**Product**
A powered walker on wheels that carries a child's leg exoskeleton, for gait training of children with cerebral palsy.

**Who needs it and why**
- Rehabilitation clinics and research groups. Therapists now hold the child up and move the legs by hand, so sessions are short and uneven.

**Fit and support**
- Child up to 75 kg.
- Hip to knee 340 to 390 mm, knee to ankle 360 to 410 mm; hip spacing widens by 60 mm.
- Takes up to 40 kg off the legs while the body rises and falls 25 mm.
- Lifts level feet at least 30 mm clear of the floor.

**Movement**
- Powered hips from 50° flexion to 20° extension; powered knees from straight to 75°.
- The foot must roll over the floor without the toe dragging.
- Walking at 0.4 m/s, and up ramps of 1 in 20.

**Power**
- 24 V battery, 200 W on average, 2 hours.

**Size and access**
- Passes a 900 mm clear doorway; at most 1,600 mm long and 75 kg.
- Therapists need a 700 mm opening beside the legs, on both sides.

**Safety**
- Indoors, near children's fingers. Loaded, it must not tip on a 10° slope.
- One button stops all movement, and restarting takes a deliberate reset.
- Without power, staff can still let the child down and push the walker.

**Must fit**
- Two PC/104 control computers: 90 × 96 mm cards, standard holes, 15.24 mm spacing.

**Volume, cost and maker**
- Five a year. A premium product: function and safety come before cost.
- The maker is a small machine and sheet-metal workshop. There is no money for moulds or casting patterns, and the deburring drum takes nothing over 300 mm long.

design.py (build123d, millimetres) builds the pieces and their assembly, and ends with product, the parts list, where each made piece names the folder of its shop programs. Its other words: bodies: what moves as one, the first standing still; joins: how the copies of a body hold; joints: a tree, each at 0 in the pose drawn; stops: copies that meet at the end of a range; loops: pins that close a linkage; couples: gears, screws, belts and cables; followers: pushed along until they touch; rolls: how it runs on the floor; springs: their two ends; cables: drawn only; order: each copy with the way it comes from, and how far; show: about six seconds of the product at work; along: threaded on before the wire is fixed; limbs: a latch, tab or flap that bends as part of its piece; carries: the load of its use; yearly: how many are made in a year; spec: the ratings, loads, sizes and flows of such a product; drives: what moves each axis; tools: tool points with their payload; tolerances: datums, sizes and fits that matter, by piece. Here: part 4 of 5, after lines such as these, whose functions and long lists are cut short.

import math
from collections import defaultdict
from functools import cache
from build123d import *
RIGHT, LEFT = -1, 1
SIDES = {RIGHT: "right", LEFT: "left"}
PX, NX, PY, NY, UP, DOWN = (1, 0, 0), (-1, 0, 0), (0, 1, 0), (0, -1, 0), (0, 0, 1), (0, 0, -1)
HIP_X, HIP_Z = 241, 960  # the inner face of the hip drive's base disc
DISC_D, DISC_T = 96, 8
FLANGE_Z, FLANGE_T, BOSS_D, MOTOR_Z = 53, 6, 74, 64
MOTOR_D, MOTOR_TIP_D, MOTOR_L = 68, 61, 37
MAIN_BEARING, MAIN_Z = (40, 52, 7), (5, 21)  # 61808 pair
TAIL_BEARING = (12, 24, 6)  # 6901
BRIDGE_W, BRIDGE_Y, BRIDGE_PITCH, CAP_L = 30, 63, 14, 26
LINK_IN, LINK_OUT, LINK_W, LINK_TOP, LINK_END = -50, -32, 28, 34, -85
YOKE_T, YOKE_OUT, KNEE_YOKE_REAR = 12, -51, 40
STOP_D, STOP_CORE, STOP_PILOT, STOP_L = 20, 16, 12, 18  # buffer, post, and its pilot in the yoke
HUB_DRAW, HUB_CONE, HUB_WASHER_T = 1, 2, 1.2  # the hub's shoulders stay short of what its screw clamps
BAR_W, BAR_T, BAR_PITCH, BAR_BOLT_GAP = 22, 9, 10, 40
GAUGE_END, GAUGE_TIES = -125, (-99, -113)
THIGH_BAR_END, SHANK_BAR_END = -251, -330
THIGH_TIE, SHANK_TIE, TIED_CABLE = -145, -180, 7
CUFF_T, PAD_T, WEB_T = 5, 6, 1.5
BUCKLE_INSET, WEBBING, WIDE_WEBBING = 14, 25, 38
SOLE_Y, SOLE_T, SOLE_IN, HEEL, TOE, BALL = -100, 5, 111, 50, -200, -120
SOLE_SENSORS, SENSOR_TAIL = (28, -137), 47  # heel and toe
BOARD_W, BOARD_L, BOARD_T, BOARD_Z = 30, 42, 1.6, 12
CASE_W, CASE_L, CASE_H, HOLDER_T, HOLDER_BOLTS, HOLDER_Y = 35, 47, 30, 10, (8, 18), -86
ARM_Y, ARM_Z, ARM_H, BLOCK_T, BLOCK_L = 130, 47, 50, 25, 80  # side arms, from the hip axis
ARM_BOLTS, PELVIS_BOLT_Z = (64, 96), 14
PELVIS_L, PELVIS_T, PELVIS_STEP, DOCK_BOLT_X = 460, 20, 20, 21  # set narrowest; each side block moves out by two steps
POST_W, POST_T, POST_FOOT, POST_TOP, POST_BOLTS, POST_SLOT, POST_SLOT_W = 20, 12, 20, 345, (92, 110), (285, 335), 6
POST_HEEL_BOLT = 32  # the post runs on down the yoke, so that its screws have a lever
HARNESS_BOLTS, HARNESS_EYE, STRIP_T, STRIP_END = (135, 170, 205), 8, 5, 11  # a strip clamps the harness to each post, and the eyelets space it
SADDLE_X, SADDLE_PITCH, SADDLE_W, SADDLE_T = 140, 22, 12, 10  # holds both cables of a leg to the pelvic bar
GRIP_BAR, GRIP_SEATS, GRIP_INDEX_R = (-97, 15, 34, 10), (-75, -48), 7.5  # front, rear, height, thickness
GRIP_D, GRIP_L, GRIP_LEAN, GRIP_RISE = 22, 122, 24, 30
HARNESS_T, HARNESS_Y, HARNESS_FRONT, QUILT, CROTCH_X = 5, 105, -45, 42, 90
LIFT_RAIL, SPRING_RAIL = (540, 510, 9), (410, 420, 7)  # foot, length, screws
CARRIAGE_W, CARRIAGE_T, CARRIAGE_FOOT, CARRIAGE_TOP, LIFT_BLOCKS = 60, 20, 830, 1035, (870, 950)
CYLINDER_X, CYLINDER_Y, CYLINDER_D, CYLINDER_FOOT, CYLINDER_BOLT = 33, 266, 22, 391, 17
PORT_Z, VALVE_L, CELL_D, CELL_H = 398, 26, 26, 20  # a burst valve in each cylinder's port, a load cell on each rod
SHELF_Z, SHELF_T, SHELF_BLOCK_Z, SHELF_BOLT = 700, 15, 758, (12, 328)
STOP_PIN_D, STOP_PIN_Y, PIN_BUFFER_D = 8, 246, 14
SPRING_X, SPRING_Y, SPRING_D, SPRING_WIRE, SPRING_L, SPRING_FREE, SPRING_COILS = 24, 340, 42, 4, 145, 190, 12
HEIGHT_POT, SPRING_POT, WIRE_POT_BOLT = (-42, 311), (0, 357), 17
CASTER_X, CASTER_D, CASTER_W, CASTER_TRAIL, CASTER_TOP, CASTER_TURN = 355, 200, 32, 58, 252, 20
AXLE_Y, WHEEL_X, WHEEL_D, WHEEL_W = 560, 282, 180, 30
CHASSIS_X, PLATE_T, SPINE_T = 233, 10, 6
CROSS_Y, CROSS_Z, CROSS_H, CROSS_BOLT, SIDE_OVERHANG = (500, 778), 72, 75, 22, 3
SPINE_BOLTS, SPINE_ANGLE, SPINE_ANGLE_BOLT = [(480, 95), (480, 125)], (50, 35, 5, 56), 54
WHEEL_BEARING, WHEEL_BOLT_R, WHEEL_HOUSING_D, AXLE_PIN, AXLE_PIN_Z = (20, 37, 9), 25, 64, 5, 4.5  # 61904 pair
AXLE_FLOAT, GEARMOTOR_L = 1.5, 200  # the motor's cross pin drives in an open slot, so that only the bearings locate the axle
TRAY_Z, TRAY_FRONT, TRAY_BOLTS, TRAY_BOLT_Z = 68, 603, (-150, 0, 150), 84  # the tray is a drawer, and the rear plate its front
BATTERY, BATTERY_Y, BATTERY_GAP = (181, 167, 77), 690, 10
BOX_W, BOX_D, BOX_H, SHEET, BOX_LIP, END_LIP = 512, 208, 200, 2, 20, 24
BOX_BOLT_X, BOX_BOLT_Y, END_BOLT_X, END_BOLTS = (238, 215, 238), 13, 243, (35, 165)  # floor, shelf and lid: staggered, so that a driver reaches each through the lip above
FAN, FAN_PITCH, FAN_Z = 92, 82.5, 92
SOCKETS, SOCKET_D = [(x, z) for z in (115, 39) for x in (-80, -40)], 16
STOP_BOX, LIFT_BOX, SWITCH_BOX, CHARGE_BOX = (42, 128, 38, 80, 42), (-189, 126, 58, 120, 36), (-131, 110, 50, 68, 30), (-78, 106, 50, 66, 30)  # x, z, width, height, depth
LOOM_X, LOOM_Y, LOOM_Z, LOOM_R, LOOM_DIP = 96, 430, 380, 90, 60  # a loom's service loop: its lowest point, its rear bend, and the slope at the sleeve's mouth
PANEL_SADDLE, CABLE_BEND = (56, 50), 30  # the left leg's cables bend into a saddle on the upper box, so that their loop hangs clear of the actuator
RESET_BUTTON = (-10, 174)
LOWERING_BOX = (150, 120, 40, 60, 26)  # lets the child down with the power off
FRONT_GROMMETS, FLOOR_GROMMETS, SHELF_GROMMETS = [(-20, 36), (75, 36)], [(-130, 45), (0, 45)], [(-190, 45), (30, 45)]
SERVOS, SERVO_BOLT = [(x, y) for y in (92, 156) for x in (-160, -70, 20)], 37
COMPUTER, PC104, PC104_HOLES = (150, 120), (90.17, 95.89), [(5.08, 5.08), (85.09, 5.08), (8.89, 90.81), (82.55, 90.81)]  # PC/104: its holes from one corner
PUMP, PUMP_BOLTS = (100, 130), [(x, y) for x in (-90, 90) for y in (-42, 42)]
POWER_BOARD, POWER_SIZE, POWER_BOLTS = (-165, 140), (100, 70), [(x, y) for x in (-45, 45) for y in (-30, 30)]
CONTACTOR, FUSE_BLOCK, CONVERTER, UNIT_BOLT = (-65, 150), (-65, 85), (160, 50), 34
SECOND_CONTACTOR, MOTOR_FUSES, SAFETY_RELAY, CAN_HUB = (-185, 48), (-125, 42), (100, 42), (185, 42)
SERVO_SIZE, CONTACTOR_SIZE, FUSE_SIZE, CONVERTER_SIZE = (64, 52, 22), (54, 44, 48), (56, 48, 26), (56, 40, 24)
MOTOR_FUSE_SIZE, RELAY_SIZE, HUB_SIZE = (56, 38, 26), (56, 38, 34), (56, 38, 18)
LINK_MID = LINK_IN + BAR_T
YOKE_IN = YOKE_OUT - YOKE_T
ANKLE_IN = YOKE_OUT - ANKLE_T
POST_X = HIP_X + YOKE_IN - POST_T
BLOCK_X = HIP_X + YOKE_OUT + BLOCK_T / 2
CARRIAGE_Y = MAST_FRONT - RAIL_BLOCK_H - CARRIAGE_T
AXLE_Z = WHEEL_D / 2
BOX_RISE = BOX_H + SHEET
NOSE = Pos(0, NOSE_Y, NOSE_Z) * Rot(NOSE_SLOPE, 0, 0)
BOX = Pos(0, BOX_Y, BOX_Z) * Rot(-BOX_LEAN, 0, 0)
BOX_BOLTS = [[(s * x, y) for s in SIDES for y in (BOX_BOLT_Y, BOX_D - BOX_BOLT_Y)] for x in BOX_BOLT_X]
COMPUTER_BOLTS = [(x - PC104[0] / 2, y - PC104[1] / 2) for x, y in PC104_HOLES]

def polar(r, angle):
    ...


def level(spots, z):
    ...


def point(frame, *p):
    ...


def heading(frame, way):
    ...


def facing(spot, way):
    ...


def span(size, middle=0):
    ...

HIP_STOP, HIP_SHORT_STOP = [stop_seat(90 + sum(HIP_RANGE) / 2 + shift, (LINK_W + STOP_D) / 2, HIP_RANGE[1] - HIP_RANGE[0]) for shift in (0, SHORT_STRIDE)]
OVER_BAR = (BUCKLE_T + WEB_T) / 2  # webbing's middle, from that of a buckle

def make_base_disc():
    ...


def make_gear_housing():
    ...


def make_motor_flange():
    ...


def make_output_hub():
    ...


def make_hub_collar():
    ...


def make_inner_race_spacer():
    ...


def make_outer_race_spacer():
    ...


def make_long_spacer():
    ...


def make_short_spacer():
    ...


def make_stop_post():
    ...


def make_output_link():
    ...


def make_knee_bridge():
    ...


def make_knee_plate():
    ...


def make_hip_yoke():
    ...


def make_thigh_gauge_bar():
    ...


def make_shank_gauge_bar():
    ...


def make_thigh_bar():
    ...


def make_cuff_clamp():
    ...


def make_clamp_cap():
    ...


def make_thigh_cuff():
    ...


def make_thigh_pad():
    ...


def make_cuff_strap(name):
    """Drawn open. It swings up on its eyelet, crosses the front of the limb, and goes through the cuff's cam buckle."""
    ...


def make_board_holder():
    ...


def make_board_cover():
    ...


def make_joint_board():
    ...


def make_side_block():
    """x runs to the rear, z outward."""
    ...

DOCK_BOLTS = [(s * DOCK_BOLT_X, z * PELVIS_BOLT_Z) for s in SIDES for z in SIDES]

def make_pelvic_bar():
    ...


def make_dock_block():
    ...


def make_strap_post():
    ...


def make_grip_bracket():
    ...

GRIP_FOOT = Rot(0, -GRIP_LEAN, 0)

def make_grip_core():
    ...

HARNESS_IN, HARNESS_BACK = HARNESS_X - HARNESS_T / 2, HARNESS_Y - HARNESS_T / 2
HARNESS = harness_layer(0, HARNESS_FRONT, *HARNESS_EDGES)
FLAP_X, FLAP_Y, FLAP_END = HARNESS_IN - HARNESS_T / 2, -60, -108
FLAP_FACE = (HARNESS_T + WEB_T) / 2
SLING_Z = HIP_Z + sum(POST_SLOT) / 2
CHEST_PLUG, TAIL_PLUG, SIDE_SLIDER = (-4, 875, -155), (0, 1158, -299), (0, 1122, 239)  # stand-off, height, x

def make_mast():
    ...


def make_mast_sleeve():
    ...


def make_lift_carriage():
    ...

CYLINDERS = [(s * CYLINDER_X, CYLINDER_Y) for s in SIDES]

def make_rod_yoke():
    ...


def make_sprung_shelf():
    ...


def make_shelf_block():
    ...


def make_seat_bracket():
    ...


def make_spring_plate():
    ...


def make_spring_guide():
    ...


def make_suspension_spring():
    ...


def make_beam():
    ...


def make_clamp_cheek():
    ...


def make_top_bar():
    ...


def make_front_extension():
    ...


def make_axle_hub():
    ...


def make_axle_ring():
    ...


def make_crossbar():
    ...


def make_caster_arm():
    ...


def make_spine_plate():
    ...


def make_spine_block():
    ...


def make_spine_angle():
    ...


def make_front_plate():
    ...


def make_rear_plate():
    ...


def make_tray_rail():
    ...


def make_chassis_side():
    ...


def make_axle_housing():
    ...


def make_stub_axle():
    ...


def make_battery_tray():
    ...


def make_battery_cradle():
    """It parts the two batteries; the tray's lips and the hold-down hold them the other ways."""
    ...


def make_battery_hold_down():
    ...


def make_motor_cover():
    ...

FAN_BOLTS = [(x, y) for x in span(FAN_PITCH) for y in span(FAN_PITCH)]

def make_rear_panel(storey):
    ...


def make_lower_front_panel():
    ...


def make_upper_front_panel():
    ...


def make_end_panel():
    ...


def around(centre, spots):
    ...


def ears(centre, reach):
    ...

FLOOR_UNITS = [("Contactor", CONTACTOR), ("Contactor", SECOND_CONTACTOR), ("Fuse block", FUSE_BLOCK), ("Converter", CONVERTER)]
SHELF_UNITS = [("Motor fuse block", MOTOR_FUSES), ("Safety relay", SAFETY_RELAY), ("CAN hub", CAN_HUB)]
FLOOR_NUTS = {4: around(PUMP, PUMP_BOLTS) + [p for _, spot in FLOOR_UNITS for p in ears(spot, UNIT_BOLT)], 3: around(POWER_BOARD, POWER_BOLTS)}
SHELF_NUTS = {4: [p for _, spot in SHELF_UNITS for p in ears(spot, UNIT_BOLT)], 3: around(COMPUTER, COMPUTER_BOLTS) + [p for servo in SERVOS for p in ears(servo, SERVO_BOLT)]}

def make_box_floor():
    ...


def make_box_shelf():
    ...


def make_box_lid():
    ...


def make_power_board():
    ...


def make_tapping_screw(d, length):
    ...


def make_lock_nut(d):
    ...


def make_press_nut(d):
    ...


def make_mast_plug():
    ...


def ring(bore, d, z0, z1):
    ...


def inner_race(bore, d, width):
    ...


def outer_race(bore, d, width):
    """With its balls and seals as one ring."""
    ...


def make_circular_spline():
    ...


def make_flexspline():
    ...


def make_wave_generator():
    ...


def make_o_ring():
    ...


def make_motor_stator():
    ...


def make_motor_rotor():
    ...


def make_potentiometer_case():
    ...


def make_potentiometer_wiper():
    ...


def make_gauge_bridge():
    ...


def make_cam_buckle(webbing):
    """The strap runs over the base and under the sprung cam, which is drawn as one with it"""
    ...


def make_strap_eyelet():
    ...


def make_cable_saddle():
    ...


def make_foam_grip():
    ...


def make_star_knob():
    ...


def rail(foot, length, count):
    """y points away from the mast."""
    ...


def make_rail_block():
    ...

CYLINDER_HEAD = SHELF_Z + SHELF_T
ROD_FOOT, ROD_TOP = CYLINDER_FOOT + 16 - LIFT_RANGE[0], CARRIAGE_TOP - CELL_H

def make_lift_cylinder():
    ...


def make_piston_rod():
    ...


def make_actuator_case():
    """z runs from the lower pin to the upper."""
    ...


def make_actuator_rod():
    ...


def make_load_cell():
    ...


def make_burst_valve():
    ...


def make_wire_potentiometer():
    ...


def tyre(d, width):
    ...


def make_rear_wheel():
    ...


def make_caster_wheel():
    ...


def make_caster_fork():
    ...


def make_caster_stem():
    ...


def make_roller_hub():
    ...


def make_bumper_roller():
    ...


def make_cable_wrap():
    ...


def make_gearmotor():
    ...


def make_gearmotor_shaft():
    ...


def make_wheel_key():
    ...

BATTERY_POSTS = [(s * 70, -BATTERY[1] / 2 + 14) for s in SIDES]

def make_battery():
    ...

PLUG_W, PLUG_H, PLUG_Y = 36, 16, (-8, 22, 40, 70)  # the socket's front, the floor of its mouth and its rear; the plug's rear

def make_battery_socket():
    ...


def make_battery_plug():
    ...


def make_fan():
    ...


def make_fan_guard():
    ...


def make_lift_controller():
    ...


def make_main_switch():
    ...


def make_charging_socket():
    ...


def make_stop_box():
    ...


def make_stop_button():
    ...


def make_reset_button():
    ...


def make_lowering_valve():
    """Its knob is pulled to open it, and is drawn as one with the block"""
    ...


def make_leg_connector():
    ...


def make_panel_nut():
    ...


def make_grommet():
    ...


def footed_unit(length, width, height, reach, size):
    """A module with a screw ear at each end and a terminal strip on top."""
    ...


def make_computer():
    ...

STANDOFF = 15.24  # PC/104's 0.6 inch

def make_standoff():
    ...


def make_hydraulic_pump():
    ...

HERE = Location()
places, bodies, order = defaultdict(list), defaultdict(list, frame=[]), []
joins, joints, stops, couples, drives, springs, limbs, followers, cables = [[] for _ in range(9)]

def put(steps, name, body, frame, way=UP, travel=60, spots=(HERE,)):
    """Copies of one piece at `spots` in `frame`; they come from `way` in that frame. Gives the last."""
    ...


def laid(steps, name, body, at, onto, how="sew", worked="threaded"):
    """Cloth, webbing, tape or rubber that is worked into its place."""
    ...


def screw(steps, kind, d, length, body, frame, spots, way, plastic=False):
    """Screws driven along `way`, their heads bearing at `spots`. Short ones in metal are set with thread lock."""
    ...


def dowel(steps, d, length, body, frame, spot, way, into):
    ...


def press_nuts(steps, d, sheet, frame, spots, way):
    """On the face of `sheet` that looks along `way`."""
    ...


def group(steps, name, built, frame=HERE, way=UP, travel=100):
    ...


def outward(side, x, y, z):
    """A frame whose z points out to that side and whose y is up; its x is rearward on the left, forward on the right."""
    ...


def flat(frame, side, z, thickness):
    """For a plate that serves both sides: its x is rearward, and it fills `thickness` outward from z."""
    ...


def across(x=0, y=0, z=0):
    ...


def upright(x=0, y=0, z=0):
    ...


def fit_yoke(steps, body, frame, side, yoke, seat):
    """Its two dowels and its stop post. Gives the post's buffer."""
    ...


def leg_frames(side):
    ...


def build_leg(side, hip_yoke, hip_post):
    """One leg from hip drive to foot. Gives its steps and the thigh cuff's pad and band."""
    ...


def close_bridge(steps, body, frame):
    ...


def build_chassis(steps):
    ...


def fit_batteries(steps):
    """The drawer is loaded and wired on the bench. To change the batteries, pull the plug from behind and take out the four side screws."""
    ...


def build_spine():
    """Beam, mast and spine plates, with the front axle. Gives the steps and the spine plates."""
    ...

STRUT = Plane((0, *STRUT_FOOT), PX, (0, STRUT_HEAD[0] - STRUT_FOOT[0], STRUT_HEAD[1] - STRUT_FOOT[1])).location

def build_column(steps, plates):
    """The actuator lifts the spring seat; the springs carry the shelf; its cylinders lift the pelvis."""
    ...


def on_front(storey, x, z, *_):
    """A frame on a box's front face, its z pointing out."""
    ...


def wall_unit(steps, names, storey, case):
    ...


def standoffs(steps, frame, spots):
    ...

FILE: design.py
def panel(steps, name, frame, storey):
    sheet = put(steps, name, "frame", frame * across())
    press_nuts(steps, 4, sheet, frame, [(s * END_BOLT_X, SHEET, z) for s in SIDES for z in END_BOLTS], PY)
    press_nuts(steps, 5, sheet, frame, [(s * BOX_BOLT_X[storey + 1], BOX_BOLT_Y, BOX_H - SHEET) for s in SIDES], DOWN)
    return sheet


def build_box(steps, storey):
    floor, top = BOX * Pos(0, 0, storey * BOX_RISE), BOX * Pos(0, 0, storey * BOX_RISE + SHEET)
    built, front, rear = [], [], []
    sheet = put(built, "Box shelf" if storey else "Box floor", "frame", floor)
    for size, spots in (SHELF_NUTS if storey else FLOOR_NUTS).items():
        press_nuts(built, size, sheet, floor, level(spots, 0), DOWN)
    for spot in SHELF_GROMMETS if storey else FLOOR_GROMMETS:
        laid(built, "Grommet", "frame", floor * Pos(*spot), None)
    if storey:
        put(built, "Servo drive", "frame", top, spots=[Pos(*spot) for spot in SERVOS])
        screw(built, "Button", 3, 6, "frame", top, [(*p, 2) for spot in SERVOS for p in ears(spot, SERVO_BOLT)], DOWN)
        stack, bolts, boards = top * Pos(*COMPUTER), COMPUTER_BOLTS, ["Computer"] * 2
    else:
        put(built, "Hydraulic pump", "frame", top * Pos(*PUMP))
        screw(built, "Button", 4, 10, "frame", top, level(around(PUMP, PUMP_BOLTS), 3), DOWN)
        stack, bolts, boards = top * Pos(*POWER_BOARD), POWER_BOLTS, ["Power board"]
    for name, spot in SHELF_UNITS if storey else FLOOR_UNITS:
        put(built, name, "frame", top * Pos(*spot))
        screw(built, "Button", 4, 8, "frame", top, level(ears(spot, UNIT_BOLT), 2), DOWN)
    for name in boards:
        standoffs(built, stack, bolts)
        put(built, name, "frame", stack * Pos(0, 0, STANDOFF))
        stack = stack * Pos(0, 0, STANDOFF + BOARD_T)
    screw(built, "Button", 3, 6, "frame", stack, level(bolts, 0), DOWN)
    group(steps, ("lower", "upper")[storey] + " deck", built, BOX)

    sheet = panel(front, ("Lower", "Upper")[storey] + " front panel", top, storey)
    if storey:
        saddle = on_front(storey, *PANEL_SADDLE) * Rot(0, 0, 90)
        press_nuts(front, 4, sheet, saddle, [(0, 0, -SHEET)], DOWN)
        put(front, "Cable saddle", "frame", saddle, UP, 20)
        screw(front, "Button", 4, 16, "frame", saddle, [(0, 0, SADDLE_T)], DOWN)
        wall_unit(front, [("Emergency stop box", HERE), ("Emergency stop button", facing((-STOP_BOX[2] / 2, 22, STOP_BOX[4] / 2), NX))], storey, STOP_BOX)
        put(front, "Leg connector", "frame", on_front(storey, 0, 0), spots=[Pos(*spot) for spot in SOCKETS])
        put(front, "Reset button", "frame", on_front(storey, *RESET_BUTTON))
        put(front, "Connector nut", "frame", on_front(storey, 0, 0), DOWN, 20, [Pos(*spot, -SHEET - 3) for spot in [*SOCKETS, RESET_BUTTON]])
    else:
        for name, case in (("Lift controller", LIFT_BOX), ("Main switch", SWITCH_BOX), ("Charging socket", CHARGE_BOX), ("Lowering valve", LOWERING_BOX)):
            wall_unit(front, [(name, HERE)], storey, case)
        for spot in FRONT_GROMMETS:
            laid(front, "Grommet", "frame", on_front(storey, *spot) * Pos(0, 0, -SHEET), None)
    group(steps, ("lower", "upper")[storey] + " front", front, BOX, UP, 100)
    panel(rear, ("Rear panel", "Upper rear panel")[storey], top * Pos(0, BOX_D, 0) * Rot(0, 0, 180), storey)
    group(steps, ("lower", "upper")[storey] + " rear", rear, BOX, PY, 60)
    screw(steps, "Button", 5, 10 if storey else 12, "frame", top, level(BOX_BOLTS[storey], SHEET), DOWN)
    for side in SIDES:
        end, built = top * Pos(side * BOX_W / 2, BOX_D / 2, 0) * Rot(0, 0, 90 - 90 * side), []
        put(built, "End panel", "frame", end)
        put(built, "Fan", "frame", end * Plane((0, 0, FAN_Z), PY, NX).location)
        guard = end * across(SHEET, 0, FAN_Z)
        put(built, "Fan guard", "frame", guard)
        screw(built, "Button", 4, 12, "frame", guard, level(FAN_BOLTS, 1.6), DOWN)
        group(steps, f"{('lower', 'upper')[storey]} {SIDES[side]} end", built, end, PX)
    for y, way in ((-SHEET, PY), (BOX_D + SHEET, NY)):
        screw(steps, "Button", 4, 8, "frame", top, [(s * END_BOLT_X, y, z) for s in SIDES for z in END_BOLTS], way)


def build_pelvis():
    """The frame that carries legs and harness. Gives its steps and each hip's yoke and stop post's buffer."""
    steps, yokes = [], {}
    put(steps, "Pelvic bar", "pelvis", upright(0, ARM_Y + PELVIS_T, HIP_Z + ARM_Z))
    for side in SIDES:
        hip, rear = leg_frames(side)[0], (side * BLOCK_X, ARM_Y + PELVIS_T)
        saddle = facing((side * SADDLE_X, ARM_Y + PELVIS_T, HIP_Z + ARM_Z), PY)
        put(steps, "Cable saddle", "pelvis", Plane(saddle.position, PX, PY).location, UP, 20)
        screw(steps, "Button", 4, 16, "pelvis", saddle, [(0, 0, SADDLE_T)], DOWN)
        put(steps, "Side block", "pelvis", across(side * BLOCK_X, 0, HIP_Z + ARM_Z) * Rot(90 - 90 * side, 0, 0), NX)
        screw(steps, "Cap", 8, 35, "pelvis", HERE, [(*rear, HIP_Z + ARM_Z + PELVIS_BOLT_Z)], NY)
        put(steps, "Star knob", "pelvis", facing((*rear, HIP_Z + ARM_Z - PELVIS_BOLT_Z), PY), UP, 40)
        yoke = put(steps, "Hip yoke", "pelvis", flat(hip, side, YOKE_IN, YOKE_T), NX)
        screw(steps, "Button", 8, 35, "pelvis", hip, [(side * x, ARM_Z, YOKE_OUT + BLOCK_T) for x in ARM_BOLTS], DOWN)
        yokes[side] = yoke, fit_yoke(steps, "pelvis", hip, side, yoke, HIP_STOP)
        put(steps, "Strap post", "pelvis", hip * Pos(0, 0, YOKE_IN - POST_T), PY)
        screw(steps, "Flat", 6, 20, "pelvis", hip, [(0, POST_HEEL_BOLT, YOKE_IN - POST_T)], UP)
        grip, bracket = [], hip * Pos(0, sum(POST_BOLTS) / 2, 0)
        foot = bracket * Pos(side * GRIP_SEATS[0], 0, YOKE_OUT + GRIP_BAR[3]) * Rot(0, 0, 90 + side * (90 - GRIP_RISE))
        core = put(grip, "Grip core", "pelvis", foot * GRIP_FOOT.inverse())
        dowel(grip, 3, 16, "pelvis", foot, (GRIP_INDEX_R, 0, 7), DOWN, [core])
        put(grip, "Grip bracket", "pelvis", flat(bracket, side, YOKE_OUT, GRIP_BAR[3]), (0, 0, -side))
        screw(grip, "Button", 6, 20, "pelvis", foot, [(0, 0, -GRIP_BAR[3])], UP)
        joins.append([put(grip, "Foam grip", "pelvis", foot * GRIP_FOOT.inverse(), UP, 130), core, "press"])
        group(steps, f"{SIDES[side]} grip", grip, hip)
        screw(steps, "Button", 6, 30, "pelvis", hip, [(0, y, YOKE_OUT + GRIP_BAR[3]) for y in POST_BOLTS], DOWN)
    return steps, yokes


def sewn(steps, name, at, onto, way):
    copy = put(steps, name, "pelvis", at, way, 10)
    joins.append([copy, onto, "sew"])
    return copy


def dangles(name, strap, box, at, axis, carried, between):
    """A strap's free end swings aside when a cuff meets it."""
    limbs.append({"name": name, "of": strap, "box": box, "at": at, "axis": axis, "range": [0, 70], "with": carried})
    followers.append({"joint": name, "between": between, "toward": -1})


def hung(y, off, z, x):
    """The frame of a buckle that is woven on webbing which hangs at y."""
    return Plane((x, y + off - OVER_BAR, z), DOWN, PX).location


def reeved(steps, name, y, onto, buckle, spot):
    """Hanging webbing, woven through its buckle, which slides to set the length and locks under load. Gives both."""
    copy = put(steps, buckle, "pelvis", hung(y, *spot), PY, 10)
    return laid(steps, name, "pelvis", across(0, y), onto), copy


def buckle_on_tab(steps, buckle, name, frame, onto, way):
    copy = put(steps, buckle, "pelvis", frame, way, 10)
    joins.append([copy, laid(steps, name, "pelvis", frame, onto), "sew"])


def build_harness(steps, cuffs):
    """Drawn open. The chest strap and the right sling's tail plug into sockets on the left; the grey straps meet in the slider."""
    built, chest_y, root = [], FLAP_Y - FLAP_FACE, 948
    backing = put(built, "Harness backing", "pelvis", HERE)
    harness = sewn(built, "Harness", HERE, backing, UP)
    for side in SIDES:
        put(built, "Harness eyelet", "pelvis", HERE, (side, 0, 0), 10, [facing((side * POST_X, 0, HIP_Z + z), (-side, 0, 0)) for z in HARNESS_BOLTS])
    collar = sewn(built, "Fleece collar", HERE, harness, NY)
    sewn(built, "Back fleece", HERE, backing, PY)
    flap = sewn(built, "Right flap", HERE, harness, NY)
    sewn(built, "Left flap", across(HARNESS_IN - HARNESS_T), harness, DOWN)
    fleece = sewn(built, "Side fleece", across(-POST_X - HARNESS_T), backing, DOWN)
    sewn(built, "Fleece binding", across(HARNESS_IN - HARNESS_T - WEB_T, -5, 1212), collar, DOWN)
    sewn(built, "Fleece binding", across(-POST_X - HARNESS_T - WEB_T, -46, 1206), fleece, DOWN)
    laid(built, "Chest band", "pelvis", HERE, flap)
    strap, plug = reeved(built, "Chest strap", chest_y, flap, "Buckle plug", CHEST_PLUG)
    dangles("chest strap", strap, [[-40, 500, -200], [10, 1010, -100]], [-152, chest_y, 1010], NX, [plug], [strap, cuffs[RIGHT][0]])
    buckle_on_tab(built, "Buckle socket", "Left chest band", Plane((POST_X + OVER_BAR + WEB_T / 2, -57, 1130), NY, UP).location, backing, PY)
    for side, word in SIDES.items():
        strap = laid(built, "Crotch strap", "pelvis", across(side * CROTCH_X, HARNESS_BACK - WEB_T / 2), harness)
        pads = [sewn(built, name, upright(side * CROTCH_X, HARNESS_BACK - WEB_T), strap, UP) for name in ("Fleece pad", "Crotch pad")]
        hip = Pos(side * (POST_X + OVER_BAR + WEB_T / 2), -43, 992) * Rot(-10, 0, 0) * Plane((0, 0, 0), DOWN, (0, -side, 0)).location
        buckle_on_tab(built, "Crotch buckle", "Crotch tab", hip, backing, PY)  # takes the strap once it has passed between the legs
        dangles(f"{word} crotch strap", strap, [[-5, 580, -30], [12, root, 30]], [side * CROTCH_X, HARNESS_BACK - WEB_T / 2, root], PX, pads, [pads[1], cuffs[side][1]])
    group(steps, "harness", built, HERE, UP, 700)
    for side in SIDES:
        word, post = SIDES[side].title(), outward(side, HARNESS_IN - STRIP_T, 0, HIP_Z)
        clamp = put(steps, "Harness strip", "pelvis", post, DOWN, 20)
        screw(steps, "Flat", 5, 20, "pelvis", post, [(0, z, 0) for z in HARNESS_BOLTS], UP)
        joins.append([put(steps, "Post pad", "pelvis", post * Pos(0, 0, -HARNESS_T), DOWN, 20), clamp, "glue"])  # on hook-and-loop tape
        sling = laid(steps, f"{word} sling", "pelvis", HERE, collar)  # stitched through collar and quilt to the backing
        laid(steps, "Sling loop", "pelvis", Pos(side * (POST_X + POST_T / 2), 0, SLING_Z), sling)
        if side == RIGHT:
            laid(steps, "Right side strap", "pelvis", across(0, -WEB_T), sling)
            reeved(steps, "Sling tail", -WEB_T, sling, "Buckle plug", TAIL_PLUG)
        else:
            reeved(steps, "Left side strap", -WEB_T, sling, "Strap slider", SIDE_SLIDER)
            buckle_on_tab(steps, "Buckle socket", "Sling tab", hung(-WEB_T, 0, 1135, 272), sling, PY)


def build_robot():
    steps = []
    build_chassis(steps)
    spine, plates = build_spine()
    group(steps, "spine", spine, HERE, NY)
    screw(steps, "Button", 6, 12, "frame", HERE, [(s * SPINE_ANGLE_BOLT, CROSS_Y[0] - SPINE_ANGLE[2], z) for s in SIDES for y, z in SPINE_BOLTS], PY)
    build_column(steps, plates)
    for storey in range(2):
        build_box(steps, storey)
    put(steps, "Box lid", "frame", BOX * Pos(0, 0, 2 * BOX_RISE))
    screw(steps, "Button", 5, 10, "frame", BOX, level(BOX_BOLTS[2], 2 * BOX_RISE + SHEET), DOWN)
    fit_batteries(steps)
    put(steps, "Dock block", "pelvis", upright(0, CARRIAGE_Y, HIP_Z + ARM_Z))
    pelvis, yokes = build_pelvis()
    group(steps, "pelvis", pelvis, HERE, NY)
    screw(steps, "Cap", 8, 70, "pelvis", HERE, [(x, ARM_Y, HIP_Z + ARM_Z + z) for x, z in DOCK_BOLTS], PY)
    cuffs = {}
    for side in SIDES:
        hip = leg_frames(side)[0]
        leg, cuffs[side] = build_leg(side, *yokes[side])
        put(steps, "Hip bridge", "pelvis", hip * Pos(0, BRIDGE_Y, 0) * Rot(0, 0, 90 - 90 * side), UP, 12)
        group(steps, f"{SIDES[side]} leg", leg, hip, UP, 30)
        close_bridge(steps, "pelvis", hip)
    build_harness(steps, cuffs)
    order.extend(steps)


# Cables

BLACK, GREY, RED, WIRE, SLEEVING = "black rubber", "#8e9092 rubber", "#b02420 rubber", "stainless steel", "#151515 fabric"
THREAD = "#242222 fabric"


def via(body, frame, *spots):
    """Points of a cable on one body: (x, y, z), with a heading after it where that matters."""
    return [(body, Vector(point(frame, *spot[:3])), Vector(heading(frame, spot[3])) if spot[3:] else None) for spot in spots]


def cable(d, finish, *runs):
    nodes, through = [node for run in runs for node in run], []
    for k, (body, at, way) in enumerate(nodes):
        legs = [b[1] - a[1] for a, b in zip(nodes[max(k - 1, 0):], nodes[max(k, 1):k + 2])]
        way = way or sum((leg / leg.length ** 2 for leg in legs), Vector())
        through.append([body, list(at), list(way.normalized())])
    cables.append({"d": d, "finish": finish, "through": through})


def storey_frame(storey):
    return BOX * Pos(0, 0, storey * BOX_RISE + SHEET)


def inside(storey, *spots):
    return via("frame", storey_frame(storey), *spots)


def terminal(centre, size, x):
    return centre[0] + x, centre[1] + 4.5 - size[1] / 2, size[2] + 9


def over(storey, d, start, end, finish=BLACK):
    """A lead from one upright terminal to another."""
    top = (Vector(start) + Vector(end)) / 2
    cable(d, finish, inside(storey, (*start, UP), (top.X, top.Y, max(start[2], end[2]) + min(0.5 * math.dist(start[:2], end[:2]), 60)), (*end, DOWN)))


def through_deck(storey, centre, seat, way):
    """Straight through a floor's grommet, in one of seven seats."""
    x, y = polar(6.6 * bool(seat), 60 * seat)
    return inside(storey, *[(centre[0] + x, centre[1] + y, z, way) for z in (-8, 6)[::way[2]]])


def through_front(centre, seat, way=NY):
    x, z = polar(6.4, 72 * seat)
    return inside(0, *[(centre[0] + x, y, centre[1] + z, way) for y in (-6, 8)[::way[1]]])


def loom(side, off):
    """It drops from the upper box into a free-hanging service loop, which pays out as the hips lift, and rises to the saddle on the pelvic bar."""
    x, (back, rise) = side * (LOOM_X + off), polar(LOOM_R, LOOM_DIP - 90)
    loop = via("frame", HERE, (x, LOOM_Y + back, LOOM_Z + LOOM_R + rise, (0, *polar(1, 180 + LOOM_DIP))), (x, LOOM_Y, LOOM_Z, NY))
    return loop + via("pelvis", HERE, (side * (108 + off), 305, 880, UP), (side * (SADDLE_X - 4 + off), 215, 1088, NY))

def lay_supply():
    fuse, contactor, second, converter, motor_fuse, relay, hub = [lambda x, unit=unit: terminal(*unit, x) for unit in (
        (FUSE_BLOCK, FUSE_SIZE), (CONTACTOR, CONTACTOR_SIZE), (SECOND_CONTACTOR, CONTACTOR_SIZE), (CONVERTER, CONVERTER_SIZE), (MOTOR_FUSES, MOTOR_FUSE_SIZE), (SAFETY_RELAY, RELAY_SIZE), (CAN_HUB, HUB_SIZE))]
    lid = Pos(0, BATTERY_Y, TRAY_Z + SHEET + BATTERY[2])
    posts, pole = [(s * (BATTERY[0] / 2 + BATTERY_GAP) + x, y, 8) for s in SIDES for x, y in BATTERY_POSTS], SHEET + PLUG_H / 2
    cable(6, BLACK, via("frame", lid, (*posts[1], UP), (0, posts[1][1] + 10, 24), (*posts[2], DOWN)))
    for side, finish, post, grommet, seat in ((RIGHT, RED, posts[0], FLOOR_GROMMETS[0], 3), (LEFT, BLACK, posts[3], FLOOR_GROMMETS[1], 6)):
        cable(6, finish, via("frame", lid, (*post, UP), (side * 140, -52, 22), (side * 40, -42, pole), (side * 9, PLUG_Y[0], pole, PY)))
        cable(6, finish, via("frame", lid, (side * 9, PLUG_Y[3], pole, PY), (side * 38, 92, 16), (side * 66, 55, 18), (grommet[0] * 0.8 + side * 30, -40, 20)), through_deck(0, grommet, seat, UP),
              inside(0, (grommet[0] + side * 6, 46, 45), (fuse(side * 20)[0] + side * 25, 56, 72), (*fuse(side * 20), DOWN)))
    over(0, 6, fuse(-14), contactor(-16), RED)
    over(0, 4, fuse(12), converter(-16))
    board = STANDOFF + BOARD_T + 4

    def plug(x, y):
        return POWER_BOARD[0] + x, POWER_BOARD[1] + y, board

    cable(4, BLACK, inside(0, (*fuse(-8), UP), (-110, 74, 70), (-180, 84, 40), (*plug(-32.5, -35), PY)))
    cable(3, BLACK, inside(0, (*plug(32.5, 35), PY), (-115, 190, 45), (-75, 160, 85), (*contactor(0), DOWN)))
    cable(3, BLACK, inside(0, (*plug(-32.5, 35), PY), (-197, 190, 50), (-196, 110, 130)), through_deck(1, SHELF_GROMMETS[0], 2, UP), inside(1, (-180, 45, 110), (-60, 50, 150), (60, 40, 120), (*relay(-20), DOWN)))
    cable(4, BLACK, inside(0, (CHARGE_BOX[0], 0, CHARGE_BOX[1], PY), (CHARGE_BOX[0] + 8, 48, CHARGE_BOX[1] - 14), (*fuse(4), DOWN)))
    for k, ((x, z), end) in enumerate(zip(FRONT_GROMMETS, ([(-40, 44, 62), (*fuse(-2), DOWN)], [(110, 30, 62), (*converter(-8), DOWN)]))):  # the main switch: from its fuse, and on to the converter
        start = SWITCH_BOX[0] + 8 - 10 * k, -SHEET - SWITCH_BOX[4] / 2, SWITCH_BOX[1] - SWITCH_BOX[3] / 2
        cable(5, BLACK, inside(0, (*start, DOWN), (-85, -36 - 22 * k, 46 - 10 * k), (x - 24, -40 - 12 * k, z), (x, -12, z, PY), (x, 12, z, PY), *end))
    for storey in range(2):
        for side in SIDES:
            start = inside(0, (*plug(-50, 8 - 7 * storey), NX), (-224, 135 - 7 * storey, 45, UP))
            rise = inside(0, (-200, 60, 160)) + through_deck(1, SHELF_GROMMETS[0], 3 + side / 4, UP) if storey else inside(0, (-205, 90, 80))
            top = [(-150, 26, 165, PX), (170, 26, 165, PX)] if side == LEFT else [(-200, 56, 112, UP)]
            cable(2.5, BLACK, start, rise, inside(storey, *top, (side * (BOX_W / 2 - 25), BOX_D / 2 - 36, FAN_Z + 38, (side, 0, 0))))

    # The motor rail passes both contactors and rises to the upper box, where each drive has a fuse and a lead of its own
    servo = [lambda x, spot=spot: terminal(spot, SERVO_SIZE, x) for spot in SERVOS]
    over(0, 7, contactor(16), second(16), RED)
    cable(7, RED, inside(0, (*second(-16), UP)), through_deck(1, SHELF_GROMMETS[0], 6, UP), inside(1, (-180, 42, 50), (-162, 32, 70), (*motor_fuse(-21), DOWN)))
    cable(7, BLACK, inside(0, (*fuse(17), UP), (-85, 62, 110), (-175, 42, 150)), through_deck(1, SHELF_GROMMETS[0], 5, UP), inside(1, (-184, 38, 62), (-145, 30, 90), (*motor_fuse(21), DOWN)))
    for k, drive in enumerate(servo):
        over(1, 6, motor_fuse(5 * k - 10), drive(20))
    for a, b in ((5, 4), (4, 3), (3, 0), (0, 1), (1, 2)):
        over(1, 3, servo[a](8), servo[b](8), GREY)
    stack = 2 * (STANDOFF + BOARD_T) + 9

    def header(x):
        return COMPUTER[0] + x, COMPUTER[1] - 42, stack

    over(1, 3, header(-26), servo[2](8), GREY)

    # Stop circuit: both channels of the button, the reset, the status, and the lead to the contactors and the relay's fuse
    cable(5, BLACK, inside(1, (STOP_BOX[0], 0, STOP_BOX[1], PY), (62, 34, 110), (*relay(-12), DOWN)))
    cable(3, RED, inside(1, (RESET_BUTTON[0], 20 - SHEET, RESET_BUTTON[1], PY), (50, 48, 150), (*relay(-4), DOWN)))
    over(1, 3, relay(18), header(-9), GREY)
    cable(5, BLACK, inside(1, (*relay(4), UP), (70, 34, 75), (30, 44, 50)), through_deck(1, SHELF_GROMMETS[1], 3, DOWN), inside(0, (-10, 80, 140), (*contactor(8), DOWN)))
    over(0, 4, contactor(-8), second(4))
    over(0, 3, fuse(8), contactor(4))

    # Sensor bus: the hub sends 5 V and a terminated CAN branch to each leg socket
    over(1, 4, header(22), hub(18), GREY)
    for k, (x, z) in enumerate(SOCKETS):
        cable(3, GREY, inside(1, (*hub(7 * k - 18), UP), (120, 46 - 4 * k, 100 + 4 * k), (x + 30, 44, z + 20), (x + 4, 12 - SHEET, z + 3, NY)))

    cable(4, BLACK, inside(0, (*converter(16), UP), (110, 38, 120)), through_deck(1, SHELF_GROMMETS[1], 6, UP), inside(1, (45, 45, 70), (140, 70, 95), (*header(26), DOWN)))
    cable(3, GREY, inside(0, (*plug(50, 0), PX), (-103, 140, 45), (-90, 110, 120)), through_deck(1, SHELF_GROMMETS[1], 2, UP), inside(1, (40, 52, 60), (110, 70, 85), (*header(-14), DOWN)))
    for k, (x, z) in zip((3, 4, 0, 1), SOCKETS):
        start = servo[k](-18)
        cable(6, BLACK, inside(1, (*start, UP), ((start[0] + x) / 2, (start[1] + 20) / 2 + 8, max(z, 62) + 6), (x, 12 - SHEET, z, NY)))
    for k, side, seat in ((2, RIGHT, 4), (5, LEFT, 5)):
        start = servo[k](-18)
        cable(6, BLACK, inside(1, (*start, UP), (start[0] + 2, start[1] - 22, 72), (24, 36, 50)), through_deck(1, SHELF_GROMMETS[1], seat, DOWN), through_deck(0, FLOOR_GROMMETS[1], seat, DOWN),
              via("frame", HERE, (side * 10, 588, 150), (side * 10, 566, 108), (side * (CHASSIS_X - GEARMOTOR_L), AXLE_Y, AXLE_Z, (side, 0, 0))))
    slack = {RIGHT: [(-175, 665, 174), (-238, 735, 150), (-285, 772, 132), (-270, 772, 94), (-238, 735, 102), (-216, 660, 112), (-204, 606, 146), (-115, 580, 146)], LEFT: [(-100, 596, 165), (20, 580, 172)]}
    for k, side, seat in ((2, RIGHT, 0), (5, LEFT, 1)):
        start = servo[k](-6)
        cable(4, GREY, inside(1, (*start, UP), (-60, start[1] - 30, 92), (-170, 48, 60)), through_deck(1, SHELF_GROMMETS[0], seat, DOWN), through_deck(0, FLOOR_GROMMETS[0], seat, DOWN),
              via("frame", HERE, *slack[side], (side * (CHASSIS_X - 165), AXLE_Y, AXLE_Z + 30, DOWN)))

    # Lift: three leads drop from the controller, two hoses run to the cylinders and two to the lowering valve
    feed = inside(0, (-30, 40, 62), (-150, 30, 115)) + through_deck(1, SHELF_GROMMETS[0], 4, UP) + inside(1, (-192, 35, 36), (-166, 25, 62), (*motor_fuse(-15), DOWN))
    ends = (feed, inside(0, (-10, 50, 50), (20, 92, 100), (PUMP[0] - 40, PUMP[1], 62, DOWN)),
            inside(0, (-10, 40, 70)) + through_deck(1, SHELF_GROMMETS[1], 0, UP) + inside(1, (45, 48, 65), (120, 70, 90), (*header(-4), DOWN)))
    for k, end in enumerate(ends):
        x, y = LIFT_BOX[0] + 12 * (1 - k), -SHEET - 16
        cable(5.5, BLACK, inside(0, (x, y, LIFT_BOX[1] - LIFT_BOX[3] / 2 - 6, DOWN), (x + 12, y - 8, 8 - 12 * k), (-120, -48 - 4 * k, -4 - 14 * k), (-45, -46, 24 - 5 * k)), through_front(FRONT_GROMMETS[0], k + 1, PY), end)
    for side, grommet, (x, y) in zip(SIDES, FRONT_GROMMETS, CYLINDERS):
        cable(6, BLACK, inside(0, (PUMP[0] + 35, PUMP[1] - 35, 45 + 14 * side, NY), (grommet[0] / 2 + 60, 58, 42 + 4 * side)), through_front(grommet, 0), via("frame", HERE, (side * 58, 470, 235), (side * 52, 390, 270)),
              via("sprung shelf", HERE, (x, y + CYLINDER_D / 2 + VALVE_L, PORT_Z, NY)))
        cable(6, BLACK, inside(0, (PUMP[0] + 35, PUMP[1] + 16 * side, 76, UP), (LOWERING_BOX[0] + 4 * side, 60, LOWERING_BOX[1] + 8), (LOWERING_BOX[0] + 4 * side, 0, LOWERING_BOX[1], NY)))

    # Weight support: the actuator's supply, both load cells and both draw-wire potentiometers
    cable(4, BLACK, inside(0, (*plug(32.5, -35), NY), (-120, 75, 45), (-60, 30, 62), (50, 34, 48)), through_front(FRONT_GROMMETS[1], 2), via("frame", HERE, (62, 530, 262)), via("actuator", STRUT, (14.5, 36, 70, NX)))
    sensors = (via("sprung shelf", HERE, (20, 400, CYLINDER_HEAD + 5), (0, SPRING_POT[1] + 11, CYLINDER_HEAD + 16, NY)),
               via("sprung shelf", HERE, (5, 405, CYLINDER_HEAD + 5), (HEIGHT_POT[0], 365, CYLINDER_HEAD + 16), (HEIGHT_POT[0], HEIGHT_POT[1] + 12, CYLINDER_HEAD + 16, NY)))
    for k, (seat, end) in enumerate(zip((3, 4), sensors), 1):
        cable(3, GREY, inside(1, (*header(4 + 7 * k), UP), (120, 66, 78 + 4 * k), (46, 50, 52)), through_deck(1, SHELF_GROMMETS[1], 1, DOWN), inside(0, (62, 42, 85)), through_front(FRONT_GROMMETS[1], seat),
              via("frame", HERE, (72 + 4 * k, 520, 275), (66 + 4 * k, 470, 400, (0, 0.3, 1))), end)

    for side, grommet, seat, (x, y) in zip(SIDES, FRONT_GROMMETS, (4, 1), CYLINDERS):
        cable(3, GREY, inside(1, (*header(3 + 2 * side), UP), (120, 66, 78), (46, 50, 52)), through_deck(1, SHELF_GROMMETS[1], 1, DOWN), inside(0, (grommet[0] / 2 + 25, 42, 85)), through_front(grommet, seat),
              via("frame", HERE, (side * 60, 515, 285), (side * 54, 518, 434, UP), (side * 74, 518, 454, (side, 0, 0))), loom(side, 0)[:-1], via("pelvis", HERE, (side * 88, 278, 995), (x + side * CELL_D / 2, y, ROD_TOP + 8, (-side, 0, 0))))
    cable(0.8, WIRE, via("sprung shelf", HERE, (*HEIGHT_POT, CYLINDER_HEAD + 30, UP)), via("pelvis", HERE, (*HEIGHT_POT, CARRIAGE_TOP - 1.6, UP)))
    cable(0.8, WIRE, via("sprung shelf", HERE, (*SPRING_POT, CYLINDER_HEAD, DOWN)), via("spring seat", HERE, (*SPRING_POT, SHELF_Z - SPRING_L + 1.6, DOWN)))

    cable(5, BLACK, inside(1, (*header(-20), UP), (104, 62, 72), (46, 46, 50)), through_deck(1, SHELF_GROMMETS[1], 1.5, DOWN), inside(0, (64, 44, 90)), through_front(FRONT_GROMMETS[1], 0.5),
          via("frame", HERE, (48, 480, 222), (30, 300, 300), (25, 185, 316), (19, 110, 322), (19, 0, 330)),
          via("frame", NOSE, (22, 400, -20), (21, 260, -14), (14, 225, 12), (2, 205, 16), (0, 110, 16), (14, 75, 26), (22, 40, 26), (0, 26, 32), (-30, 24, 21), (-36, 2, 18), (-36, -17, 3), (-36, -21, -28)))


def lay_leg(side):
    word, (hip, knee, shank, ankle) = SIDES[side], leg_frames(side)
    thigh_body, shank_body, foot_body, plug_z = f"{word} thigh", f"{word} shank", f"{word} foot", BOARD_Z + BOARD_T + 4
    motor_plug, edge = (0, -MOTOR_D / 2 - 3, MOTOR_Z + 4.5), BOARD_W / 2 - 2.5

    def rear(body, frame, *spots):
        """As via, with x to the rear on either side."""
        return via(body, frame, *[(side * x, y, z, *[(side * w[0], *w[1:]) for w in way]) for x, y, z, *way in spots])

    def trunk(k):
        """The right leg's loop hangs from its plugs; the left leg's cables cross to the saddle on the panel first."""
        (x, z), groove, r = SOCKETS[2 * k + (side == LEFT)], span(SADDLE_PITCH, PANEL_SADDLE[1])[1 - k], CABLE_BEND
        if side == LEFT:
            fall, held = groove - z, [(at, groove, TIED_CABLE / 2 + 0.1, PX) for at in span(SADDLE_W, PANEL_SADDLE[0])]
            lead = [(x + r, z + fall / 5, 40 + r, (3 * r, fall, 0)), (x + 2 * r, groove - fall / 5, 36, (0, fall, -3 * r)), *held, (held[1][0] + r, groove, 34, UP)]
        else:
            lead = [] if k else [(x - 10, z - 42, 80, (-0.2, -1, 0))]
        return (via("frame", on_front(1, 0, 0), (x, z, 40, UP), *lead) + loom(side, 4 - 8 * k)
                + via("pelvis", HERE, *[(side * span(SADDLE_PITCH, SADDLE_X)[1 - k], ARM_Y + PELVIS_T + TIED_CABLE / 2 + 0.1, HIP_Z + ARM_Z + z, DOWN) for z in (30, -30)]))

    cable(18, SLEEVING, loom(side, 0))
    sag = rear("pelvis", hip, (172, -58, -102), (155, -125, -64)) + rear(thigh_body, hip, (108, -140, -28), (72, -112, -20), (34, -110, -28))
    cable(14, SLEEVING, sag[:-1])

    # Each lead that crosses a joint hangs in a loop, long enough for the joint's whole range
    into_motor = [(46, -62, motor_plug[2]), (22, -74, motor_plug[2]), (*motor_plug, PY)]
    tied_x, tied_z = (BAR_W + TIED_CABLE) / 2 + 0.1, LINK_MID + BAR_T / 2
    cable(TIED_CABLE, BLACK, trunk(0), rear("pelvis", hip, (145, -28, -55), (105, -42, 20), *into_motor))
    cable(TIED_CABLE, BLACK, trunk(1), sag,
          rear(thigh_body, hip, (tied_x, THIGH_TIE, tied_z, NY), (12, -218, -13), (36, -290, 2)), rear(thigh_body, knee, (60, 20, 40), (60, -30, 62), *into_motor))
    for upper, lower, fixed, turning in (("pelvis", thigh_body, hip, hip), (thigh_body, shank_body, knee, shank)):
        z, gauge = DISC_T + plug_z, (LINK_END + GAUGE_END) / 2 - 12
        cable(4, BLACK, rear(upper, fixed, (*into_motor[1], NX)), via(upper, fixed, (16 + 12 * side, -92, 58), (46, -94, 38), (edge, HOLDER_Y, z, NX)))  # 5 V and CAN, broken out of the hybrid cable
        cable(3, GREY, via(upper, fixed, (-edge, HOLDER_Y + 5, z, NX), (-44, -68, 18), (-46, -42, -4), (-20, -15, -4, (0.8, 0.6, 0))))
        cable(3, GREY, via(upper, fixed, (-edge, HOLDER_Y - 5, z, NX), (-42, -106, 32)), via(lower, turning, (-36, -156, 42), (-14, -150, 2), (-BAR_W / 2 + 4, gauge, LINK_OUT + 1.5, DOWN)))
    board_y, z = SHANK_BAR_END, LINK_OUT + plug_z
    cable(5, BLACK, via(thigh_body, knee, (edge, HOLDER_Y - 5, DISC_T + plug_z, PX), (48, -105, 48)),
          via(shank_body, shank, (42, -150, 80), (26, -148, 14), (tied_x, SHANK_TIE, tied_z, NY), (6, -240, -14), (14, -288, -14), (46, board_y + 22, -12), (edge, board_y, z, NX)))
    loop = via(shank_body, shank, (-45, board_y - 18, z + 8), (-56, board_y - 58, z + 6))
    cable(3, BLACK, via(shank_body, shank, (-edge, board_y + 4, z, NX)), loop, via(foot_body, ankle, (-46, -4, ANKLE_IN + 2), (-10, 0, ANKLE_IN - 6, PX)))
    for x in SOLE_SENSORS:
        cable(2, BLACK, via(shank_body, shank, (-edge, board_y - 4, z, NX)), loop,
              rear(foot_body, ankle, (-side * 30, -30, -22), (x * 0.85, SOLE_Y + 26, -40), (x, SOLE_Y + SOLE_T + 1, SENSOR_TAIL - SOLE_IN - 2, DOWN)))


def lay_stitching():
    rows = defaultdict(list)
    for k, (start, end) in enumerate(HARNESS.flats):
        way, (low, high), (next_low, next_high) = HARNESS.ways[k], HARNESS.nodes[k][2:], HARNESS.nodes[k + 1][2:]
        face, length = way.cross(Vector(UP)) * (HARNESS_T / 2 + 0.2), (end - start).length
        for rise in range(QUILT // 3, 3 * QUILT, QUILT):
            slope = tuple((way * length + Vector(UP) * (next_low - low)).normalized())
            rows[rise] += [(*(at + face + Vector(UP) * (z + rise)), slope) for at, z in ((start + way, low), (end - way, next_low))]
        count = round(length / QUILT)
        for share in [(n + 0.5) / count for n in range(count)]:
            at = start + way * share * length + face
            if at.Y > POST_W:
                cable(0.8, THREAD, via("pelvis", HERE, (at.X, at.Y, low + share * (next_low - low) + 2, UP), (at.X, at.Y, high + share * (next_high - high) - 28, UP)))
    for row in rows.values():
        cable(0.8, THREAD, via("pelvis", HERE, *row))


def lay_cables():
    lay_supply()
    for side in SIDES:
        lay_leg(side)
    lay_stitching()


build_robot()
lay_cables()

if __name__ == "__main__":
    assembly = Compound(children=[
        *[at * make_front_plate() for at in places["Front plate"]],  # Front plate
        *[at * make_battery_tray() for at in places["Battery tray"]],  # Battery tray
        *[at * make_press_nut(4) for at in places["Knurled press nut M4"]],  # Knurled press nut M4
        *[at * make_battery_cradle() for at in places["Battery cradle"]],  # Battery cradle
        *[at * make_gearmotor() for at in places["Wheel gearmotor"]],  # Wheel gearmotor
        *[at * make_gearmotor_shaft() for at in places["Wheel gearmotor shaft"]],  # Wheel gearmotor shaft
        *[at * make_stub_axle() for at in places["Stub axle"]],  # Stub axle
        *[at * make_chassis_side() for at in places["Chassis side"]],  # Chassis side
        *[at * make_tray_rail() for at in places["Tray rail"]],  # Tray rail
        *[at * inner_race(*WHEEL_BEARING) for at in places["Wheel bearing inner ring"]],  # Wheel bearing inner ring
        *[at * outer_race(*WHEEL_BEARING) for at in places["Wheel bearing outer ring"]],  # Wheel bearing outer ring
        *[at * make_axle_housing() for at in places["Axle housing"]],  # Axle housing
        *[at * make_wheel_key() for at in places["Wheel key"]],  # Wheel key
        *[at * make_rear_wheel() for at in places["Rear wheel"]],  # Rear wheel
        *[at * tyre(WHEEL_D, WHEEL_W) for at in places["Rear tyre"]],  # Rear tyre
        *[at * ring(6.4, 25, 0, 2) for at in places["Wheel washer"]],  # Wheel washer
        *[at * make_motor_cover() for at in places["Motor cover"]],  # Motor cover
        *[at * make_beam() for at in places["Central beam"]],  # Central beam
        *[at * make_mast() for at in places["Mast"]],  # Mast
        *[at * make_mast_sleeve() for at in places["Mast sleeve"]],  # Mast sleeve
        *[at * make_spine_plate() for at in places["Spine plate"]],  # Spine plate
        *[at * make_spine_block() for at in places["Spine block"]],  # Spine block
        *[at * make_spine_angle() for at in places["Spine angle"]],  # Spine angle
        *[at * make_clamp_cheek() for at in places["Clamp cheek"]],  # Clamp cheek
        *[at * make_lock_nut(8) for at in places["Lock nut M8"]],  # Lock nut M8
        *[at * make_top_bar() for at in places["Top bar"]],  # Top bar
        *[at * make_crossbar() for at in places["Crossbar"]],  # Crossbar
        *[at * make_axle_hub() for at in places["Axle hub"]],  # Axle hub
        *[at * make_front_extension() for at in places["Front extension"]],  # Front extension
        *[at * make_cable_wrap() for at in places["Cable wrap"]],  # Cable wrap
        *[at * make_axle_ring() for at in places["Axle ring"]],  # Axle ring
        *[at * make_caster_arm() for at in places["Caster arm"]],  # Caster arm
        *[at * make_caster_stem() for at in places["Caster stem"]],  # Caster stem
        *[at * make_caster_fork() for at in places["Caster fork"]],  # Caster fork
        *[at * make_caster_wheel() for at in places["Caster wheel"]],  # Caster wheel
        *[at * tyre(CASTER_D, CASTER_W) for at in places["Caster tyre"]],  # Caster tyre
        *[at * make_roller_hub() for at in places["Bumper roller hub"]],  # Bumper roller hub
        *[at * make_bumper_roller() for at in places["Bumper roller"]],  # Bumper roller
        *[at * make_axle_ring() for at in places["Red axle ring"]],  # Red axle ring
        *[at * make_lock_nut(6) for at in places["Lock nut M6"]],  # Lock nut M6
        *[at * rail(*LIFT_RAIL) for at in places["Lift rail"]],  # Lift rail
        *[at * rail(*SPRING_RAIL) for at in places["Spring rail"]],  # Spring rail
        *[at * make_rail_block() for at in places["Rail block"]],  # Rail block
        *[at * make_seat_bracket() for at in places["Seat bracket"]],  # Seat bracket
        *[at * make_load_cell() for at in places["Load cell"]],  # Load cell
        *[at * make_spring_plate() for at in places["Spring plate"]],  # Spring plate
        *[at * make_spring_guide() for at in places["Spring guide"]],  # Spring guide
        *[at * make_actuator_case() for at in places["Support actuator"]],  # Support actuator
        *[at * make_actuator_rod() for at in places["Support actuator rod"]],  # Support actuator rod
        *[at * make_suspension_spring() for at in places["Suspension spring"]],  # Suspension spring
        *[at * ring(STOP_PIN_D - 0.3, PIN_BUFFER_D, 0, 8) for at in places["Pin buffer"]],  # Pin buffer
        *[at * make_shelf_block() for at in places["Shelf block"]],  # Shelf block
        *[at * make_sprung_shelf() for at in places["Sprung shelf"]],  # Sprung shelf
        *[at * make_wire_potentiometer() for at in places["Wire potentiometer"]],  # Wire potentiometer
        *[at * make_lift_cylinder() for at in places["Lift cylinder"]],  # Lift cylinder
        *[at * make_piston_rod() for at in places["Piston rod"]],  # Piston rod
        *[at * make_burst_valve() for at in places["Burst valve"]],  # Burst valve
        *[at * make_lift_carriage() for at in places["Lift carriage"]],  # Lift carriage
        *[at * make_mast_plug() for at in places["Mast plug"]],  # Mast plug
        *[at * make_rod_yoke() for at in places["Rod yoke"]],  # Rod yoke
        *[at * make_box_floor() for at in places["Box floor"]],  # Box floor
        *[at * make_press_nut(3) for at in places["Knurled press nut M3"]],  # Knurled press nut M3
        *[at * make_grommet() for at in places["Grommet"]],  # Grommet
        *[at * make_hydraulic_pump() for at in places["Hydraulic pump"]],  # Hydraulic pump
        *[at * footed_unit(*CONTACTOR_SIZE, UNIT_BOLT, 4) for at in places["Contactor"]],  # Contactor
        *[at * footed_unit(*FUSE_SIZE, UNIT_BOLT, 4) for at in places["Fuse block"]],  # Fuse block
        *[at * footed_unit(*CONVERTER_SIZE, UNIT_BOLT, 4) for at in places["Converter"]],  # Converter
        *[at * make_standoff() for at in places["Standoff"]],  # Standoff
        *[at * make_power_board() for at in places["Power board"]],  # Power board
        *[at * make_lower_front_panel() for at in places["Lower front panel"]],  # Lower front panel
        *[at * make_press_nut(5) for at in places["Knurled press nut M5"]],  # Knurled press nut M5
        *[at * make_lift_controller() for at in places["Lift controller"]],  # Lift controller
        *[at * make_main_switch() for at in places["Main switch"]],  # Main switch
        *[at * make_charging_socket() for at in places["Charging socket"]],  # Charging socket
        *[at * make_lowering_valve() for at in places["Lowering valve"]],  # Lowering valve
        *[at * make_rear_panel(0) for at in places["Rear panel"]],  # Rear panel
        *[at * make_end_panel() for at in places["End panel"]],  # End panel
        *[at * make_fan() for at in places["Fan"]],  # Fan
        *[at * make_fan_guard() for at in places["Fan guard"]],  # Fan guard
        *[at * make_box_shelf() for at in places["Box shelf"]],  # Box shelf
        *[at * footed_unit(*SERVO_SIZE, SERVO_BOLT, 3) for at in places["Servo drive"]],  # Servo drive
        *[at * footed_unit(*MOTOR_FUSE_SIZE, UNIT_BOLT, 4) for at in places["Motor fuse block"]],  # Motor fuse block
        *[at * footed_unit(*RELAY_SIZE, UNIT_BOLT, 4) for at in places["Safety relay"]],  # Safety relay
        *[at * footed_unit(*HUB_SIZE, UNIT_BOLT, 4) for at in places["CAN hub"]],  # CAN hub
        *[at * make_computer() for at in places["Computer"]],  # Computer
        *[at * make_upper_front_panel() for at in places["Upper front panel"]],  # Upper front panel
        *[at * make_stop_box() for at in places["Emergency stop box"]],  # Emergency stop box
        *[at * make_stop_button() for at in places["Emergency stop button"]],  # Emergency stop button
        *[at * make_leg_connector() for at in places["Leg connector"]],  # Leg connector
        *[at * make_reset_button() for at in places["Reset button"]],  # Reset button
        *[at * make_panel_nut() for at in places["Connector nut"]],  # Connector nut
        *[at * make_rear_panel(1) for at in places["Upper rear panel"]],  # Upper rear panel
        *[at * make_box_lid() for at in places["Box lid"]],  # Box lid
        *[at * make_battery() for at in places["Battery"]],  # Battery
        *[at * make_battery_hold_down() for at in places["Battery hold-down"]],  # Battery hold-down
        *[at * make_battery_socket() for at in places["Battery socket"]],  # Battery socket
        *[at * make_battery_plug() for at in places["Battery plug"]],  # Battery plug
        *[at * make_rear_plate() for at in places["Rear plate"]],  # Rear plate
        *[at * make_dock_block() for at in places["Dock block"]],  # Dock block
        *[at * make_pelvic_bar() for at in places["Pelvic bar"]],  # Pelvic bar
        *[at * make_cable_saddle() for at in places["Cable saddle"]],  # Cable saddle
        *[at * make_side_block() for at in places["Side block"]],  # Side block
        *[at * make_star_knob() for at in places["Star knob"]],  # Star knob
        *[at * make_hip_yoke() for at in places["Hip yoke"]],  # Hip yoke
        *[at * make_stop_post() for at in places["Stop post"]],  # Stop post
        *[at * ring(5.3, 15, 0, HUB_WASHER_T) for at in places["Stop washer"]],  # Stop washer
        *[at * ring(STOP_CORE - 0.4, STOP_D, 0, STOP_L - 1) for at in places["Stop buffer"]],  # Stop buffer
        *[at * make_strap_post() for at in places["Strap post"]],  # Strap post
        *[at * make_grip_core() for at in places["Grip core"]],  # Grip core
        *[at * make_grip_bracket() for at in places["Grip bracket"]],  # Grip bracket
        *[at * make_foam_grip() for at in places["Foam grip"]],  # Foam grip
        *[at * make_output_hub() for at in places["Output hub"]],  # Output hub
        *[at * inner_race(*MAIN_BEARING) for at in places["Output bearing inner ring"]],  # Output bearing inner ring
        *[at * outer_race(*MAIN_BEARING) for at in places["Output bearing outer ring"]],  # Output bearing outer ring
        *[at * make_inner_race_spacer() for at in places["Inner race spacer"]],  # Inner race spacer
        *[at * make_outer_race_spacer() for at in places["Outer race spacer"]],  # Outer race spacer
        *[at * make_hub_collar() for at in places["Hub collar"]],  # Hub collar
        *[at * make_motor_flange() for at in places["Motor flange"]],  # Motor flange
        *[at * make_motor_stator() for at in places["Motor stator"]],  # Motor stator
        *[at * make_motor_rotor() for at in places["Motor rotor"]],  # Motor rotor
        *[at * make_wave_generator() for at in places["Wave generator"]],  # Wave generator
        *[at * make_gear_housing() for at in places["Gear housing"]],  # Gear housing
        *[at * make_flexspline() for at in places["Flexspline"]],  # Flexspline
        *[at * make_circular_spline() for at in places["Circular spline"]],  # Circular spline
        *[at * make_o_ring() for at in places["O-ring"]],  # O-ring
        *[at * make_short_spacer() for at in places["Short spacer"]],  # Short spacer
        *[at * make_long_spacer() for at in places["Long spacer"]],  # Long spacer
        *[at * make_base_disc() for at in places["Base disc"]],  # Base disc
        *[at * make_potentiometer_case() for at in places["Joint potentiometer"]],  # Joint potentiometer
        *[at * make_potentiometer_wiper() for at in places["Joint potentiometer wiper"]],  # Joint potentiometer wiper
        *[at * make_output_link() for at in places["Output link"]],  # Output link
        *[at * ring(12.05, 18, YOKE_OUT, LINK_IN) for at in places["Hub shim"]],  # Hub shim
        *[at * inner_race(*TAIL_BEARING) for at in places["Yoke bearing inner ring"]],  # Yoke bearing inner ring
        *[at * outer_race(*TAIL_BEARING) for at in places["Yoke bearing outer ring"]],  # Yoke bearing outer ring
        *[at * ring(5.3, 15, 0, HUB_WASHER_T) for at in places["Hub washer"]],  # Hub washer
        *[at * make_board_holder() for at in places["Board holder"]],  # Board holder
        *[at * make_joint_board() for at in places["Joint board"]],  # Joint board
        *[at * make_board_cover() for at in places["Board cover"]],  # Board cover
        *[at * make_tapping_screw(2.9, 25) for at in places["Cover screw"]],  # Cover screw
        *[at * make_thigh_gauge_bar() for at in places["Thigh gauge bar"]],  # Thigh gauge bar
        *[at * make_gauge_bridge() for at in places["Strain gauge bridge"]],  # Strain gauge bridge
        *[at * make_thigh_bar() for at in places["Thigh bar"]],  # Thigh bar
        *[at * make_thigh_cuff() for at in places["Thigh cuff"]],  # Thigh cuff
        *[at * make_cuff_clamp() for at in places["Cuff clamp"]],  # Cuff clamp
        *[at * make_cam_buckle(WIDE_WEBBING) for at in places["Thigh buckle"]],  # Thigh buckle
        *[at * make_cam_buckle(WEBBING) for at in places["Cuff buckle"]],  # Cuff buckle
        *[at * make_thigh_pad() for at in places["Thigh pad"]],  # Thigh pad
        *[at * make_clamp_cap() for at in places["Clamp cap"]],  # Clamp cap
        *[at * make_cuff_strap("Cuff strap") for at in places["Cuff strap"]],  # Cuff strap
        *[at * make_strap_eyelet() for at in places["Strap eyelet"]],  # Strap eyelet
        *[at * make_knee_bridge() for at in places["Knee bridge"]],  # Knee bridge
        *[at * make_knee_plate() for at in places["Knee plate"]],  # Knee plate
        *[at * make_shank_gauge_bar() for at in places["Shank gauge bar"]],  # Shank gauge bar
